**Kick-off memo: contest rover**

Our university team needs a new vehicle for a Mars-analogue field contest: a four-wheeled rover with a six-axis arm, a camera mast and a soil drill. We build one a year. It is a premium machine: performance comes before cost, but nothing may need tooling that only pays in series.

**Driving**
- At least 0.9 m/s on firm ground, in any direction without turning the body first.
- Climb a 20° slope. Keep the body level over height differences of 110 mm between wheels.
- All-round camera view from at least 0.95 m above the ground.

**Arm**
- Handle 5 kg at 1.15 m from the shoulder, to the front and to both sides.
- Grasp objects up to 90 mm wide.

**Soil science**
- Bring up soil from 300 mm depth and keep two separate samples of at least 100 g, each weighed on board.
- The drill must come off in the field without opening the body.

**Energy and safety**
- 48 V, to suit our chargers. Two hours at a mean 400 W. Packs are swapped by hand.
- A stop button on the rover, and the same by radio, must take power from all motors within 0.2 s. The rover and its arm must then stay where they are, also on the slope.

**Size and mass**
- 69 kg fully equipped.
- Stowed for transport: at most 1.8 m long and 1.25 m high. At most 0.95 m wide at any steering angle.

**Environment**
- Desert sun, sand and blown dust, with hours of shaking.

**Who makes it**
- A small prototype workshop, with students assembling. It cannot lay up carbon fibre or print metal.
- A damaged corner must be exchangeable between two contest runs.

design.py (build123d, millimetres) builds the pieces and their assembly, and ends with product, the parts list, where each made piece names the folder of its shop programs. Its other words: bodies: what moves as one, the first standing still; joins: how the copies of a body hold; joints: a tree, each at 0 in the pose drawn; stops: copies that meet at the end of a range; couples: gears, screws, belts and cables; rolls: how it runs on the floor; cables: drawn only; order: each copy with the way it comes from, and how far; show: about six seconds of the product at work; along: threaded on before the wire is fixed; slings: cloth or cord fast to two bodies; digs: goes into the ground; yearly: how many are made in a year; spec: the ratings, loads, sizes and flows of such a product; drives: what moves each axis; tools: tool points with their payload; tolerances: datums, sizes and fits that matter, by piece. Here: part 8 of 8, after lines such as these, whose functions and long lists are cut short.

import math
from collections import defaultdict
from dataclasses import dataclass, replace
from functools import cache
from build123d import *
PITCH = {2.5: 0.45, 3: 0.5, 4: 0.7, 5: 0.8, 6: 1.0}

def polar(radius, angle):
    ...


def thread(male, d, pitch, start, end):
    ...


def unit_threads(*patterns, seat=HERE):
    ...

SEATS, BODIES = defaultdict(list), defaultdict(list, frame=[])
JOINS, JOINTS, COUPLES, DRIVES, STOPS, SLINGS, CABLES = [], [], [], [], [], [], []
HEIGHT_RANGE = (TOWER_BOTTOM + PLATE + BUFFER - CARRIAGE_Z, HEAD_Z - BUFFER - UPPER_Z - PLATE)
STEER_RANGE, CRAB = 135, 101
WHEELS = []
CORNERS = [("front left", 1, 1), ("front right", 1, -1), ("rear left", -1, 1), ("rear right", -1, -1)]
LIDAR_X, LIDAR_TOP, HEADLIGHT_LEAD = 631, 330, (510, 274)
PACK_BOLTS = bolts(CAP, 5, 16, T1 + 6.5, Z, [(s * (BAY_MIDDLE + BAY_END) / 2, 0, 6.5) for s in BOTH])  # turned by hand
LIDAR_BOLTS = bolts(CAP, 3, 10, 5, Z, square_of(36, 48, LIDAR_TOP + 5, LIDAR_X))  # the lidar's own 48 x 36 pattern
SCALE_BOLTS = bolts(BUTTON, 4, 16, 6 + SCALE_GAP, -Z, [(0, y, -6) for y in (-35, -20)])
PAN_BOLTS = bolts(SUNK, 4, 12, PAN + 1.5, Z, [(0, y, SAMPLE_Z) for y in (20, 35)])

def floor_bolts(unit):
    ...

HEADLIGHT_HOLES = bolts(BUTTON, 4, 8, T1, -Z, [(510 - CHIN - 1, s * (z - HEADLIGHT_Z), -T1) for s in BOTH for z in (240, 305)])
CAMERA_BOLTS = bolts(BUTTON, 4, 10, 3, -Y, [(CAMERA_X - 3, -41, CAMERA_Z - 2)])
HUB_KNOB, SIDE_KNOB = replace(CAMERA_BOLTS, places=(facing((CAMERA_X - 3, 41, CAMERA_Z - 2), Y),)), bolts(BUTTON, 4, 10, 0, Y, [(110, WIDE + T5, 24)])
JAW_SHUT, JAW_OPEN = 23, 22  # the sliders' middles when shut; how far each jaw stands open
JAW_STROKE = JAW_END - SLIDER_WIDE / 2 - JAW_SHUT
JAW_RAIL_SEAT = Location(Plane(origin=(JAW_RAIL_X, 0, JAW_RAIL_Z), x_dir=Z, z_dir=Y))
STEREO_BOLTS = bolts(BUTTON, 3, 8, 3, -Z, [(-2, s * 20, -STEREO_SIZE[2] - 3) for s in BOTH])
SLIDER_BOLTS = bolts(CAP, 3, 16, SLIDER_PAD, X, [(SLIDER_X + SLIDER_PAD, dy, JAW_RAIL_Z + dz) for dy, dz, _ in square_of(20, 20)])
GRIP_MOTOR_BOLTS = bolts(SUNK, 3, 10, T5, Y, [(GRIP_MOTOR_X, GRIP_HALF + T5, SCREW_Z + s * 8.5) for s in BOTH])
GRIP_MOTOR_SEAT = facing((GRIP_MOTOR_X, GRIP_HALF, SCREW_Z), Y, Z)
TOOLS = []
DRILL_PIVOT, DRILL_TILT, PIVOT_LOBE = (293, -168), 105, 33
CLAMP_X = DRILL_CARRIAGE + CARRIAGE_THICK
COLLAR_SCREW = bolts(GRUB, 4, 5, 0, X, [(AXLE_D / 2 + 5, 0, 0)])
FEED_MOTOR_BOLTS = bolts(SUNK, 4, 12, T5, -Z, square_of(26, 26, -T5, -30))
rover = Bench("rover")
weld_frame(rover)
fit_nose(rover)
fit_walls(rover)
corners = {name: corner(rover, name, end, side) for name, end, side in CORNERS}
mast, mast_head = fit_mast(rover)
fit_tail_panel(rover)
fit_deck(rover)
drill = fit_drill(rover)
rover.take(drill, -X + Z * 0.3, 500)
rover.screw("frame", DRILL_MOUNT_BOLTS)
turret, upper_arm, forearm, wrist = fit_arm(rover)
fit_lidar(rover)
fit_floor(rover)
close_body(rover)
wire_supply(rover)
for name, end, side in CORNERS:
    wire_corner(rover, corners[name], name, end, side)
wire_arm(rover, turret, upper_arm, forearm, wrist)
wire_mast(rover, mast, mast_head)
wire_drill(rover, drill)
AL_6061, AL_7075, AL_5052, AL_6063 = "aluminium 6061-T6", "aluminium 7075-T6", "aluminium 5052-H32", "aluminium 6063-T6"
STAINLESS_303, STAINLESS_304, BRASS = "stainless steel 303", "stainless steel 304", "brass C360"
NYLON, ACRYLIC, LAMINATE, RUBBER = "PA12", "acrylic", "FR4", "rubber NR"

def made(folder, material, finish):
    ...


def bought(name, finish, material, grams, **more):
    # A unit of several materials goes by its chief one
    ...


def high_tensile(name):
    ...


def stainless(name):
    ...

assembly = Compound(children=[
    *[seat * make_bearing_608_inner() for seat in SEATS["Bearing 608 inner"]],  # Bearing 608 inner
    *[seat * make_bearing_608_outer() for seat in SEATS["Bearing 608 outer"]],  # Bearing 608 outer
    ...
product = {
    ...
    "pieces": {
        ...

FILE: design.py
        "Main switch key": bought("battery isolator 48 V 100 A for a 22 mm hole, with removable key", "#d0302a plastic", "PA6", 8),
        "Tail socket": bought("sealed keyed connector for a 22 mm hole, coding A, two 50 A poles and two for CAN, socket and angled plug", "black plastic", "PA6", 18, threads=[thread(True, 22, 1, (0, 0, 0), (0, 0, -10))]),
        "Tail plug": bought("sealed keyed connector for a 22 mm hole, coding A, two 50 A poles and two for CAN, socket and angled plug", "black plastic", "PA6", 24),
        "Tail socket B": bought("sealed keyed connector for a 22 mm hole, coding B, two 50 A poles and two for CAN, socket and angled plug", "black plastic", "PA6", 18, threads=[thread(True, 22, 1, (0, 0, 0), (0, 0, -10))]),
        "Tail plug B": bought("sealed keyed connector for a 22 mm hole, coding B, two 50 A poles and two for CAN, socket and angled plug", "black plastic", "PA6", 24),
        "Nose face": made("nose_face", AL_5052, "black powder coat"),
        "Standoff M3x6": {"bought": "STANDOFF M3x6"},
        "Standoff M3x8": {"bought": "STANDOFF M3x8"},
        "Light ring board": made("light_ring_board", LAMINATE, "#2445d8 plastic"),
        "Distribution board": made("distribution_board", LAMINATE, "#1d6b3c plastic"),
        "Headlight": bought("LED light bar 160 mm, 12 V 9 W", "black paint", "aluminium 6061-T6", 150, threads=unit_threads(HEADLIGHT_HOLES)),
        "Headlight lens": bought("LED light bar 160 mm, 12 V 9 W", "#e8dfc8 plastic", "PC", 15),
        "Lidar bracket": made("lidar_bracket", NYLON, "black plastic"),
        "Lidar": bought("3D lidar scanner 65 x 65 x 60, 12 V 6.5 W, Ethernet", "aluminium", "aluminium A380", 240, threads=unit_threads(LIDAR_BOLTS, seat=Pos(LIDAR_X, 0, LIDAR_TOP))),
        "Lidar window": bought("3D lidar scanner 65 x 65 x 60, 12 V 6.5 W, Ethernet", "#2d7f86 plastic", "PC", 25),
        "Turret cover": made("turret_cover", NYLON, "#26272a plastic"),
        "Pack socket": bought("keyed battery connector XT90, 45 A, panel socket and angled plug", "#e8b616 plastic", "PA6", 8),
        "Pack plug": bought("keyed battery connector XT90, 45 A, panel socket and angled plug", "#e8b616 plastic", "PA6", 8),
        "Pack case": made("pack_case", NYLON, "black plastic"),
        "Pack lid": made("pack_lid", NYLON, "black plastic"),
        "Pack thumb screw": bought("knurled thumb screw DIN 653 M5 x 16, with locking patch", "steel", "stainless steel 303", 12, threads=[thread(True, 5, PITCH[5], (0, 0, 0), (0, 0, -PACK_BOLTS.length))]),
        "Pack knob": bought("wing knob with stud M5 x 16, with locking patch", "black plastic", "PA6-GF30", 8, threads=[thread(True, 5, PITCH[5], (0, 0, 0), (0, 0, -PACK_BOLTS.length))]),
        "Cell block": bought("battery of 26 lithium-ion cells 21700, 5 Ah 15 A, in holders, 13S2P, 48 V 468 Wh", "#4c8f5a plastic", "mild steel S235", 1900),
        "Battery manager": bought("battery management board 13S 30 A with cell protection, thermistor, fuse and CAN", "#1d6b3c plastic", "FR4", 90),
        "Computer": bought("embedded computer with graphics processor and IMU, 12 V 60 W, with fan and CAN", "#55585c paint", "aluminium A380", 870, threads=unit_threads(floor_bolts("Computer"))),
        "Network switch": bought("Ethernet switch, 8 ports with PoE, 12 V 10 W", "#2b3f66 paint", "steel DC01", 220, threads=unit_threads(floor_bolts("Network switch"))),
        "Satellite receiver": bought("RTK satellite receiver, 12 V 1 W", "#a8322a paint", "aluminium 6061-T6", 70, threads=unit_threads(floor_bolts("Satellite receiver"))),
        "Converter 12 V": bought("DC converter 48 V to 12 V, 200 W", "aluminium", "aluminium A380", 280, threads=unit_threads(floor_bolts("Converter 12 V"))),
        "Converter 18 V": bought("DC converter 48 V to 18 V, 900 W", "aluminium", "aluminium A380", 520, threads=unit_threads(floor_bolts("Converter 18 V"))),
        "Contactor": bought("sealed contactor 48 V 100 A, normally open, with auxiliary contact, precharge and coil suppressor", "black plastic", "PBT-GF30", 190, threads=unit_threads(floor_bolts("Contactor"))),
        "Fuse block": bought("fuse block with bus bars, 58 V: 60 A main, 15 A logic", "#b02a22 plastic", "PBT-GF30", 130, threads=unit_threads(floor_bolts("Fuse block"))),
        "Pack combiner": bought("dual ideal diode 60 V, 2 x 30 A, with soft start", "black paint", "aluminium A380", 90, threads=unit_threads(floor_bolts("Pack combiner"))),
        "Brake chopper": bought("brake chopper 56 V, 300 W, with resistor and thermal cut-out", "aluminium", "aluminium 6063-T6", 260, threads=unit_threads(floor_bolts("Brake chopper"))),
        "Sample well": made("sample_well", NYLON, "black plastic"),
        "Sample scale": bought("bar load cell 3 kg, 80 x 12.7 x 12.7, with amplifier", "aluminium", "aluminium 7075-T6", 32, threads=unit_threads(SCALE_BOLTS, PAN_BOLTS)),
        "Washer M4": {"bought": "ISO7089 M4"},
        "Sample pan": made("sample_pan", NYLON, "black plastic"),
        "Sample box": made("sample_box", NYLON, "white plastic"),
        "Sample lid": made("sample_lid", NYLON, "white plastic"),
        "Sample flap": made("sample_flap", NYLON, "white plastic"),
        "Flap weight": stainless("ISO2338 4x24"),
        "Turret column": made("turret_column", AL_6061, "#1f2023 anodised aluminium"),
        "Column support": made("column_support", AL_6061, "aluminium"),
        "Turret plate": made("turret_plate", AL_6061, "aluminium"),
        "Shoulder upright": made("shoulder_upright", AL_6061, "aluminium"),
        "Outer upright": made("outer_upright", AL_7075, "#4a4642 paint"),
        "Upright shield": made("upright_shield", NYLON, "black plastic"),
        "Shoulder cheek": made("shoulder_cheek", AL_7075, "#4a4642 paint"),
        "Shoulder hub": made("shoulder_hub", AL_6061, "#77736c anodised aluminium"),
        "Pivot plug": bought("push-in cover cap 22 mm for an 8 mm bore", "white rubber", "silicone", 1),
        "Cheek washer": bought("large washer ISO 7093 M6", "steel", "stainless steel 304", 3),
        "Cheek backing disc": made("cheek_backing_disc", AL_6061, "aluminium"),
        "Torque tube": made("torque_tube", AL_6061, "aluminium"),
        "Spring pin 6x45": bought("spring pin ISO 8752 6x45", "steel", "stainless spring steel 301", 6),
        "Upper arm left side": made("upper_arm_left_side", AL_6061, "aluminium"),
        "Upper arm right side": made("upper_arm_right_side", AL_6061, "aluminium"),
        "Upper arm inner skin": made("upper_arm_inner_skin", AL_6061, "aluminium"),
        "Upper arm outer skin": made("upper_arm_outer_skin", AL_6061, "#1f2023 anodised aluminium"),
        "Idle hub": made("idle_hub", AL_6061, "aluminium"),
        "Forearm root left side": made("forearm_root_left_side", AL_6061, "aluminium"),
        "Forearm root right side": made("forearm_root_right_side", AL_6061, "aluminium"),
        "Forearm root top": made("forearm_root_top", AL_6061, "#1f2023 anodised aluminium"),
        "Forearm root bottom": made("forearm_root_bottom", AL_6061, "aluminium"),
        "Forearm root bulkhead": made("forearm_root_bulkhead", AL_6061, "aluminium"),
        "Wrist bulkhead": made("wrist_bulkhead", AL_6061, "aluminium"),
        "Forearm tip bulkhead": made("forearm_tip_bulkhead", AL_6061, "aluminium"),
        "Forearm tip left side": made("forearm_tip_left_side", AL_6061, "aluminium"),
        "Forearm tip right side": made("forearm_tip_right_side", AL_6061, "aluminium"),
        "Forearm tip skin": made("forearm_tip_skin", AL_6061, "aluminium"),
        "Forearm cover": made("forearm_cover", NYLON, "black plastic"),
        "Sleeve gland": made("sleeve_gland", NYLON, "black plastic"),
        "Cable bush": bought("push-in cable bush for a 12 mm hole", "black rubber", "rubber EPDM", 1),
        "Upper arm tie": bought("cable tie 4 mm, weatherproof", "black plastic", "PA6", 1, flexible=True),
        "Forearm tie": bought("cable tie 4 mm, weatherproof", "black plastic", "PA6", 1, flexible=True),
        "Lattice tie": bought("cable tie 3 mm, weatherproof", "black plastic", "PA6", 0.3, flexible=True),
        "Arm fan": bought("fan 60 x 25, 12 V 1.5 W", "black plastic", "PBT-GF30", 45),
        "Wrist left side": made("wrist_left_side", AL_6061, "aluminium"),
        "Wrist right side": made("wrist_right_side", AL_6061, "aluminium"),
        "Wrist top": made("wrist_top", AL_6061, "aluminium"),
        "Wrist bottom": made("wrist_bottom", AL_6061, "aluminium"),
        "Wrist cover": made("wrist_cover", NYLON, "black plastic"),
        "Camera mount": made("camera_mount", NYLON, "black plastic"),
        "Camera hub": bought("sealed USB 3 hub and repeater, two ports, 76 x 26 x 26, 1 W", "#34363a paint", "aluminium 6061-T6", 60, threads=unit_threads(CAMERA_BOLTS, HUB_KNOB)),
        "Wrist knob": bought("knurled knob 26 x 21 with stud M4 x 10, with locking patch", "aluminium", "aluminium 6061-T6", 20, threads=[thread(True, 4, PITCH[4], (0, 0, 0), (0, 0, -HUB_KNOB.length))]),
        "Stereo camera": bought("short-range stereo depth camera 62 x 18 x 16, 87 x 58 degrees, from 70 mm, USB, 2 W", "#34363a paint", "aluminium 6061-T6", 35, threads=unit_threads(STEREO_BOLTS)),
        "Gripper housing": made("gripper_housing", NYLON, "black plastic"),
        "Limiter M4": bought("headed compression limiter M4 x 13, knurled", "brass", "brass C360", 2.3),
        "Short diamond pin": bought("diamond locating pin, shank 4 m6, head 3.94, 10 long, hardened", "steel", "bearing steel 100Cr6", 0.9),
        "Long diamond pin": bought("diamond locating pin, shank 4 m6, head 3.94, 16 long, hardened", "steel", "bearing steel 100Cr6", 1.3),
        "Gripper lamp": bought("LED spot module 12 mm, 12 V 1 W", "#f1eedd plastic", "PC", 3),
        "Gripper driver": bought("potted CAN motor driver, 48 V to 12 V 3 A, with lamp output and camera port", "black plastic", "ABS", 22),
        "Gripper camera": bought("barrel camera 14 mm with M12 lens, USB, 1 W", "blackened steel", "aluminium 6061-T6", 12),
        "Gripper idle end": made("gripper_idle_end", AL_6061, "#1f2023 anodised aluminium"),
        "Gripper drive end": made("gripper_drive_end", AL_6061, "#1f2023 anodised aluminium"),
        "Jaw rail plate": made("jaw_rail_plate", AL_6061, "#1f2023 anodised aluminium"),
        "Jaw rail": bought("profile rail MGN12 x 185 with two blocks MGN12H", "steel", "bearing steel 100Cr6", 120),
        "Jaw block": bought("profile rail MGN12 x 185 with two blocks MGN12H", "steel", "bearing steel 100Cr6", 54, threads=unit_threads(SLIDER_BOLTS, seat=JAW_RAIL_SEAT)),
        "Jaw slider": made("jaw_slider", AL_6061, "aluminium"),
        "Jaw screw": bought("lead screw Tr8 x 2, left and right hand, ends machined, with two bronze nuts", "steel", "stainless steel 304", 62),
        "Jaw screw spring": bought("crest-to-crest wave spring 9 x 6.2 x 0.3, 8 turns, 4.6 free, 40 N at 3.3", "steel", "stainless spring steel 301", 0.6, flexible=True),
        "Jaw nut": bought("lead screw Tr8 x 2, left and right hand, ends machined, with two bronze nuts", "brass", "phosphor bronze", 11),

        "Gripper motor": bought("gear motor 25 mm, 12 V 0.3 N m 600 rpm, with encoder and current control", "steel", "mild steel S235", 85, threads=unit_threads(GRIP_MOTOR_BOLTS, seat=GRIP_MOTOR_SEAT)),
        "Gripper motor shaft": bought("gear motor 25 mm, 12 V 0.3 N m 600 rpm, with encoder and current control", "steel", "steel C45", 10),
        "Gripper gear": made("gripper_gear", BRASS, "brass"),
        "Gear cover": made("gear_cover", NYLON, "black plastic"),
        "Idle end cover": made("idle_end_cover", NYLON, "black plastic"),
        "Jaw pad": made("jaw_pad", RUBBER, "black rubber"),
        "Left jaw": made("left_jaw", NYLON, "#4b4a4c plastic"),
        "Right jaw": made("right_jaw", NYLON, "#4b4a4c plastic"),
        "Mast tube": made("mast_tube", AL_6061, "#1f2023 anodised aluminium"),
        "Small cable liner": bought("rubber cable sleeve 8 mm", "black rubber", "rubber EPDM", 0.2),
        "Large cable liner": bought("rubber cable sleeve 16 mm", "black rubber", "rubber EPDM", 0.4),
        "Mast foot": made("mast_foot", NYLON, "#333335 plastic"),
        "Mast spacer": bought("compression limiter 10 x 5.3 x 52, knurled", "aluminium", "aluminium 7075-T6", 8.2),
        "Harness saddle": bought("screw-on cable tie saddle for M4", "black plastic", "PA6", 1),
        "Head cone": made("head_cone", NYLON, "black plastic"),
        "Light band": made("light_band", NYLON, "white plastic"),
        "Status light": bought("RGB LED ring 133 mm, 12 V 6 W", "white plastic", "FR4", 25),
        "Camera drum": made("camera_drum", NYLON, "black plastic"),
        "Mast camera": bought("camera with wide-angle lens, 12 V 2 W, Ethernet", "blackened steel", "aluminium 6061-T6", 65),
        "Head lid": made("head_lid", NYLON, "#55575c plastic"),
        "Satellite aerial": bought("multi-band satellite patch aerial 60 mm", "black plastic", "ABS", 110),
        "Radio": bought("outdoor Wi-Fi access point with two aerials and mast saddle, PoE 9 W", "white plastic", "ASA", 230),
        "Cable tie": bought("cable tie 4.6 mm, weatherproof", "black plastic", "PA6", 1, flexible=True),
        "Button box": made("button_box", NYLON, "black plastic"),
        "Button face": made("button_face", ACRYLIC, "#6fb0d8 plastic"),
        "Stop button": bought("short-body emergency stop button 22 mm, 19 deep, mushroom, two break contacts", "#d0302a plastic", "PA6", 35, threads=[thread(True, 22, 1, (0, 0, -3), (0, 0, -12))]),
        "Stop collar": bought("yellow legend ring for a 22 mm stop button", "#e8b616 plastic", "ABS", 2),
        "Start button": bought("short-body lit push button 22 mm, 19 deep, 12 V", "#3f9a72 plastic", "PA6", 22, threads=[thread(True, 22, 1, (0, 0, -3), (0, 0, -12))]),
        "Pilot lamp": bought("panel LED 5 mm, 12 V, with resistor", "#3b7bff plastic", "PC", 1),
        "Button nut": bought("panel nut M22 x 1", "black plastic", "PA6", 2, threads=[thread(False, 22, 1, (0, 0, 0), (0, 0, 4))]),
        "Drill foot plate": made("drill_foot_plate", AL_6061, "aluminium"),
        "Tube guide": made("tube_guide", NYLON, "black plastic"),
        "Ground spike": made("ground_spike", STAINLESS_303, "steel"),
        "Guide rod": made("guide_rod", STAINLESS_304, "blackened steel"),
        "Rod socket": made("rod_socket", AL_6061, "aluminium"),
        "Drill end plate": made("drill_end_plate", AL_6061, "aluminium"),
        "Drill carriage": made("drill_carriage", NYLON, "#353a44 plastic"),
        "Carriage face": made("carriage_face", AL_5052, "aluminium"),
        "Rod bush": bought("sintered bronze plain bearing 9 x 13 x 14", "brass", "phosphor bronze", 6.5),
        "Bush housing": made("bush_housing", AL_6061, "aluminium"),
        "Rod wiper": bought("rod wiper 9 x 13 x 3", "black rubber", "rubber NBR", 0.3),
        "Soil tube": made("soil_tube", STAINLESS_304, "chrome"),
        "Drill clamp": made("drill_clamp", AL_6061, "aluminium"),
        "Drill gearbox": bought("cordless drill motor 18 V with planetary gearbox, 12 N m 400 rpm, with Hall encoder", "aluminium", "aluminium A380", 420),
        "Drill motor": bought("cordless drill motor 18 V with planetary gearbox, 12 N m 400 rpm, with Hall encoder", "#1f4a63 plastic", "PA6-GF30", 560),
        "Drill spindle": bought("cordless drill motor 18 V with planetary gearbox, 12 N m 400 rpm, with Hall encoder", "steel", "steel C45", 58, threads=[thread(True, 12, 1.25, (0, 0, CLAMP_X - 4), (0, 0, CLAMP_X - 20))]),
        "Auger": bought("earth auger 45 x 428 with 51 mm carbide cutting head, hardened, with M12 x 1.25 socket, thread lock", "blackened steel", "steel C45", 670, threads=[thread(False, 12, 1.25, (0, 0, CLAMP_X - 4), (0, 0, CLAMP_X - 22))]),
        "Idler axle": made("idler_axle", AL_7075, "aluminium"),
        "Idler sleeve": bought("toothed idler AT5, 20 teeth, for a 20 mm belt, on two sealed ball bearings, bore 12", "steel", "bearing steel 100Cr6", 10),
        "Idler pulley": bought("toothed idler AT5, 20 teeth, for a 20 mm belt, on two sealed ball bearings, bore 12", "black anodised aluminium", "aluminium 6061-T6", 34),
        "Axle collar": bought("set collar 12 x 22 x 10", "aluminium", "aluminium 6061-T6", 7, threads=unit_threads(COLLAR_SCREW)),
        "Feed shaft": made("feed_shaft", AL_7075, "aluminium"),
        "Feed pulley": bought("toothed pulley AT5, 26 teeth, for a 20 mm belt, bore 18, with cross hole", "aluminium", "aluminium 6061-T6", 72),
        "Feed belt": bought("toothed belt AT5, 5 mm pitch, 20 wide, steel cords, endless", "white rubber", "TPU", 68),
        "Belt clamp": bought("toothed clamp plate for a belt AT5 x 20", "aluminium", "aluminium 6061-T6", 18),
        "Feed motor": bought("self-locking worm gear motor, 18 V 10 N m 10 rpm, hollow shaft 14, with encoder", "blackened steel", "aluminium A380", 420, threads=unit_threads(FEED_MOTOR_BOLTS)),
        "Feed motor shaft": bought("self-locking worm gear motor, 18 V 10 N m 10 rpm, hollow shaft 14, with encoder", "steel", "steel C45", 80),
        "Drill beam": made("drill_beam", AL_6063, "aluminium"),
        "Foot bracket": made("foot_bracket", AL_6061, "#7a6450 anodised aluminium"),
        "Driven tilt arm": made("driven_tilt_arm", AL_6061, "#1f2023 anodised aluminium"),
        "Idle tilt arm": made("idle_tilt_arm", AL_6061, "#1f2023 anodised aluminium"),
        "Tilt spacer": made("tilt_spacer", AL_6061, "aluminium"),
        "Driven pivot bracket": made("driven_pivot_bracket", AL_6061, "#1f2023 anodised aluminium"),
        "Idle pivot bracket": made("idle_pivot_bracket", AL_6061, "#1f2023 anodised aluminium"),
        "Drill mount": made("drill_mount", AL_6061, "#1f2023 anodised aluminium"),
        "Drill controller": bought("two-channel motor driver 18 V, 45 A (100 A peak) and 6 A, with CAN and accelerometer, sealed", "black paint", "aluminium A380", 260),
        "Button screw M3x6, thread lock": stainless("ISO7380 M3x6"),
        "Button screw M3x8, thread lock": stainless("ISO7380 M3x8"),
        "Button screw M3x10, thread lock": stainless("ISO7380 M3x10"),
        "Button screw M3x30, thread lock": stainless("ISO7380 M3x30"),
        "Button screw M4x8, thread lock": stainless("ISO7380 M4x8"),
        "Button screw M4x10, thread lock": stainless("ISO7380 M4x10"),
        "Button screw M4x12 10.9, thread lock": high_tensile("ISO7380 M4x12"),
        "Button screw M4x12, thread lock": stainless("ISO7380 M4x12"),
        "Button screw M4x16, thread lock": stainless("ISO7380 M4x16"),
        "Button screw M4x35, thread lock": stainless("ISO7380 M4x35"),
        "Button screw M5x12, thread lock": stainless("ISO7380 M5x12"),
        "Button screw M5x16, thread lock": stainless("ISO7380 M5x16"),
        "Button screw M5x20 10.9, thread lock": high_tensile("ISO7380 M5x20"),
        "Button screw M5x20, thread lock": stainless("ISO7380 M5x20"),
        "Button screw M6x20 10.9, thread lock": high_tensile("ISO7380 M6x20"),
        "Cap screw M2.5x20, thread lock": stainless("ISO4762 M2.5x20"),
        "Cap screw M2.5x30, thread lock": stainless("ISO4762 M2.5x30"),
        "Low head screw M5x20 10.9, thread lock": bought("low head cap screw DIN 7984 M5x20", "zinc steel", "bolt steel 23MnB4", 3.6, threads=[thread(True, 5, PITCH[5], (0, 0, 0), (0, 0, -20))]),
        "Cap screw M3x8, thread lock": stainless("ISO4762 M3x8"),
        "Cap screw M3x10 12.9, thread lock": high_tensile("ISO4762 M3x10"),
        "Cap screw M3x10, thread lock": stainless("ISO4762 M3x10"),
        "Cap screw M3x16, thread lock": stainless("ISO4762 M3x16"),
        "Cap screw M3x20 12.9, thread lock": high_tensile("ISO4762 M3x20"),
        "Cap screw M3x20, thread lock": stainless("ISO4762 M3x20"),
        "Cap screw M4x8, thread lock": stainless("ISO4762 M4x8"),
        "Cap screw M4x10 12.9, thread lock": high_tensile("ISO4762 M4x10"),
        "Cap screw M4x10, thread lock": stainless("ISO4762 M4x10"),
        "Cap screw M4x12 12.9, thread lock": high_tensile("ISO4762 M4x12"),
        "Cap screw M4x16 12.9, thread lock": high_tensile("ISO4762 M4x16"),
        "Cap screw M4x16, thread lock": stainless("ISO4762 M4x16"),
        "Cap screw M4x20 12.9, thread lock": high_tensile("ISO4762 M4x20"),
        "Cap screw M4x20, thread lock": stainless("ISO4762 M4x20"),
        "Cap screw M4x30, thread lock": stainless("ISO4762 M4x30"),
        "Cap screw M4x35 12.9, thread lock": high_tensile("ISO4762 M4x35"),
        "Cap screw M4x45, thread lock": stainless("ISO4762 M4x45"),
        "Cap screw M4x50 12.9, thread lock": high_tensile("ISO4762 M4x50"),
        "Cap screw M4x80 12.9, thread lock": high_tensile("ISO4762 M4x80"),
        "Cap screw M5x12 12.9, thread lock": high_tensile("ISO4762 M5x12"),
        "Cap screw M5x16 12.9, thread lock": high_tensile("ISO4762 M5x16"),
        "Cap screw M5x16, thread lock": stainless("ISO4762 M5x16"),
        "Cap screw M5x25, thread lock": stainless("ISO4762 M5x25"),
        "Cap screw M5x65 12.9, thread lock": high_tensile("ISO4762 M5x65"),
        "Cap screw M5x80, thread lock": stainless("ISO4762 M5x80"),
        "Countersunk screw M3x10 10.9, thread lock": high_tensile("ISO10642 M3x10"),
        "Countersunk screw M3x10, thread lock": stainless("ISO10642 M3x10"),
        "Countersunk screw M3x16 10.9, thread lock": high_tensile("ISO10642 M3x16"),
        "Countersunk screw M4x8, thread lock": stainless("ISO10642 M4x8"),
        "Countersunk screw M4x12 10.9, thread lock": high_tensile("ISO10642 M4x12"),
        "Countersunk screw M4x12, thread lock": stainless("ISO10642 M4x12"),
        "Countersunk screw M4x16 10.9, thread lock": high_tensile("ISO10642 M4x16"),
        "Countersunk screw M4x16, thread lock": stainless("ISO10642 M4x16"),
        "Countersunk screw M4x20, thread lock": stainless("ISO10642 M4x20"),
        "Countersunk screw M5x20 10.9, thread lock": high_tensile("ISO10642 M5x20"),
        "Countersunk screw M5x20, thread lock": stainless("ISO10642 M5x20"),
        "Countersunk screw M5x25, thread lock": stainless("ISO10642 M5x25"),
        "Countersunk screw M6x14, thread lock": stainless("ISO10642 M6x14"),
        "Countersunk screw M6x20 10.9, thread lock": high_tensile("ISO10642 M6x20"),
        "Set screw M3x4, thread lock": stainless("ISO4026 M3x4"),
        "Set screw M4x3, thread lock": stainless("ISO4026 M4x3"),
        "Set screw M4x4, thread lock": stainless("ISO4026 M4x4"),
        "Set screw M4x5, thread lock": stainless("ISO4026 M4x5"),
        "Set screw M4x8, thread lock": stainless("ISO4026 M4x8"),
        "Tapping screw 2.9x9.5": stainless("TAPPING 2.9x9.5"),
        "Tapping screw 2.9x13": stainless("TAPPING 2.9x13"),
        "Tapping screw 3.5x13": stainless("TAPPING 3.5x13"),
        "Tapping screw 3.5x16": stainless("TAPPING 3.5x16"),
        "Tapping screw 3.5x32": stainless("TAPPING 3.5x32"),
        "Tapping screw 3.5x45": stainless("TAPPING 3.5x45"),
    },
    # The ranges that end on no stop (steering, J2, J3, J5, the stowed drill) are limits that the drivers keep by their absolute encoders
    "bodies": dict(BODIES), "joins": JOINS, "joints": JOINTS, "stops": STOPS, "couples": COUPLES, "drives": DRIVES, "slings": SLINGS, "tools": TOOLS,
    "rolls": {"along": [*polar(1, CRAB), 0], "wheels": WHEELS},
    # 48 V drives: two 13S packs, 30 A each > ideal diodes, so that neither feeds the other > main switch > fuse block (60 A) > contactor >
    #   brake chopper (56 V, 300 W; 15 degrees downhill return 190 W) and four distribution boards, 20 A each (25 A fuse), chained on the CAN bus (250 kbit/s);
    #   each has its return lead to the fuse block's negative bar. A cable with several cores is drawn as one
    #   Each board has four fused outlets, whose four-pole plugs carry power and CAN. Each joint's driver has three keyed sockets: bus in, bus on, and a narrower one for 12 V or a sensor.
    #   Left and right board: a 15 A outlet through each cable carrier to the steering driver (12 A), which passes it on to the hub drive
    #   with its brake, and reads the load cell; a 10 A outlet to each height motor with its brake and encoder. A side draws 19 A at most.
    #   Arm board: one 10 A outlet to J1's driver; one through the 10 A slip rings of J1, J4 and J6 to the other five (20, 12 and 6 A of phase current;
    #   at their low speeds they draw 9 A together at most), on cores of 1 mm2. The drivers read their encoders and switch their brakes; their 12 V
    #   outputs feed the arm fans, and the gripper driver (3 A) its motor and lamps.
    #   The hand's two cameras: a USB lead each > J6's slip ring > hub on the wrist > one lead > J4's slip ring > J1's slip ring > computer, past all drivers.
    #   Science board: plain outlet (16 A) > 18 V converter, 50 A > tail socket, with CAN from the board's last bus socket > drill controller > drill motor
    #   (37 A at 12 N m and 400 rpm) and feed motor; a 15 A outlet > tail socket B, which takes no other plug > the tilt joint's driver (12 A).
    # 12 V logic: fuse block (15 A) > 12 V converter, 16 A > computer, network switch (PoE to the radio), satellite receiver (coaxial lead to its aerial), lidar,
    #   mast cameras, status light, pilot lamp, light ring, headlights, side fans and sample scales.
    # Stop circuit: the contactor's coil runs through the stop button's break contacts and the computer's watchdog output, and holds itself by its
    #   auxiliary contact once the lower start button is pressed; the upper one starts the computer. With the contactor open, every wheel, height
    #   and arm axis and the drill's tilt are held by spring-applied brakes, the feed by its worm, the jaws by their screw.
    "cables": CABLES,
    "digs": ["Soil tube-1", "Auger-1", "Ground spike-1", "Ground spike-2", "Ground spike-3"],
    "order": rover.steps,
    # The two dowel holes of each shoulder cheek are reamed through cheek, side plate and backing disc, screwed together
    "tolerances": {"together": [["Shoulder cheek", "Cheek backing disc"], ["Torque tube", "Cheek backing disc"], *([side, other] for side in ("Upper arm left side", "Upper arm right side") for other in ("Cheek backing disc", "Shoulder cheek"))]},
    "spec": {"grams": 69000, "volts": 48, "watts": 400, "run_hours": 2},
    "show": [
        {"move": {"roll": 150, "J2": 45, "J3": 45, "front left height": HEIGHT_RANGE[1]}, "seconds": 1.1},
        {"move": {**{f"{name} steer": 90 + 90 * side - CRAB for name, _, side in CORNERS}, "front left height": 0,
                  "J1": -35, "J2": 70, "J3": 55, "J4": 30, "J5": -15, "J6": 90, "grip": JAW_STROKE - JAW_OPEN}, "seconds": 1.4},
        {"move": {"J1": 0, "J2": 95, "J3": 40, "J4": 0, "J5": -16, "J6": 0, "drill tilt": 50, "rear right height": HEIGHT_RANGE[1]}, "seconds": 1.2},
        {"move": {"grip": -JAW_OPEN, "drill tilt": DRILL_TILT, "rear right height": 0}, "seconds": 0.8},
        {"move": {"J1": 40, "J2": 60, "J3": 70, "J5": 10, "J6": 180, "drill spin": 360}, "seconds": 1},
        {"move": {"drill feed": -200, "drill spin": 1440}, "seconds": 1},
    ],
}
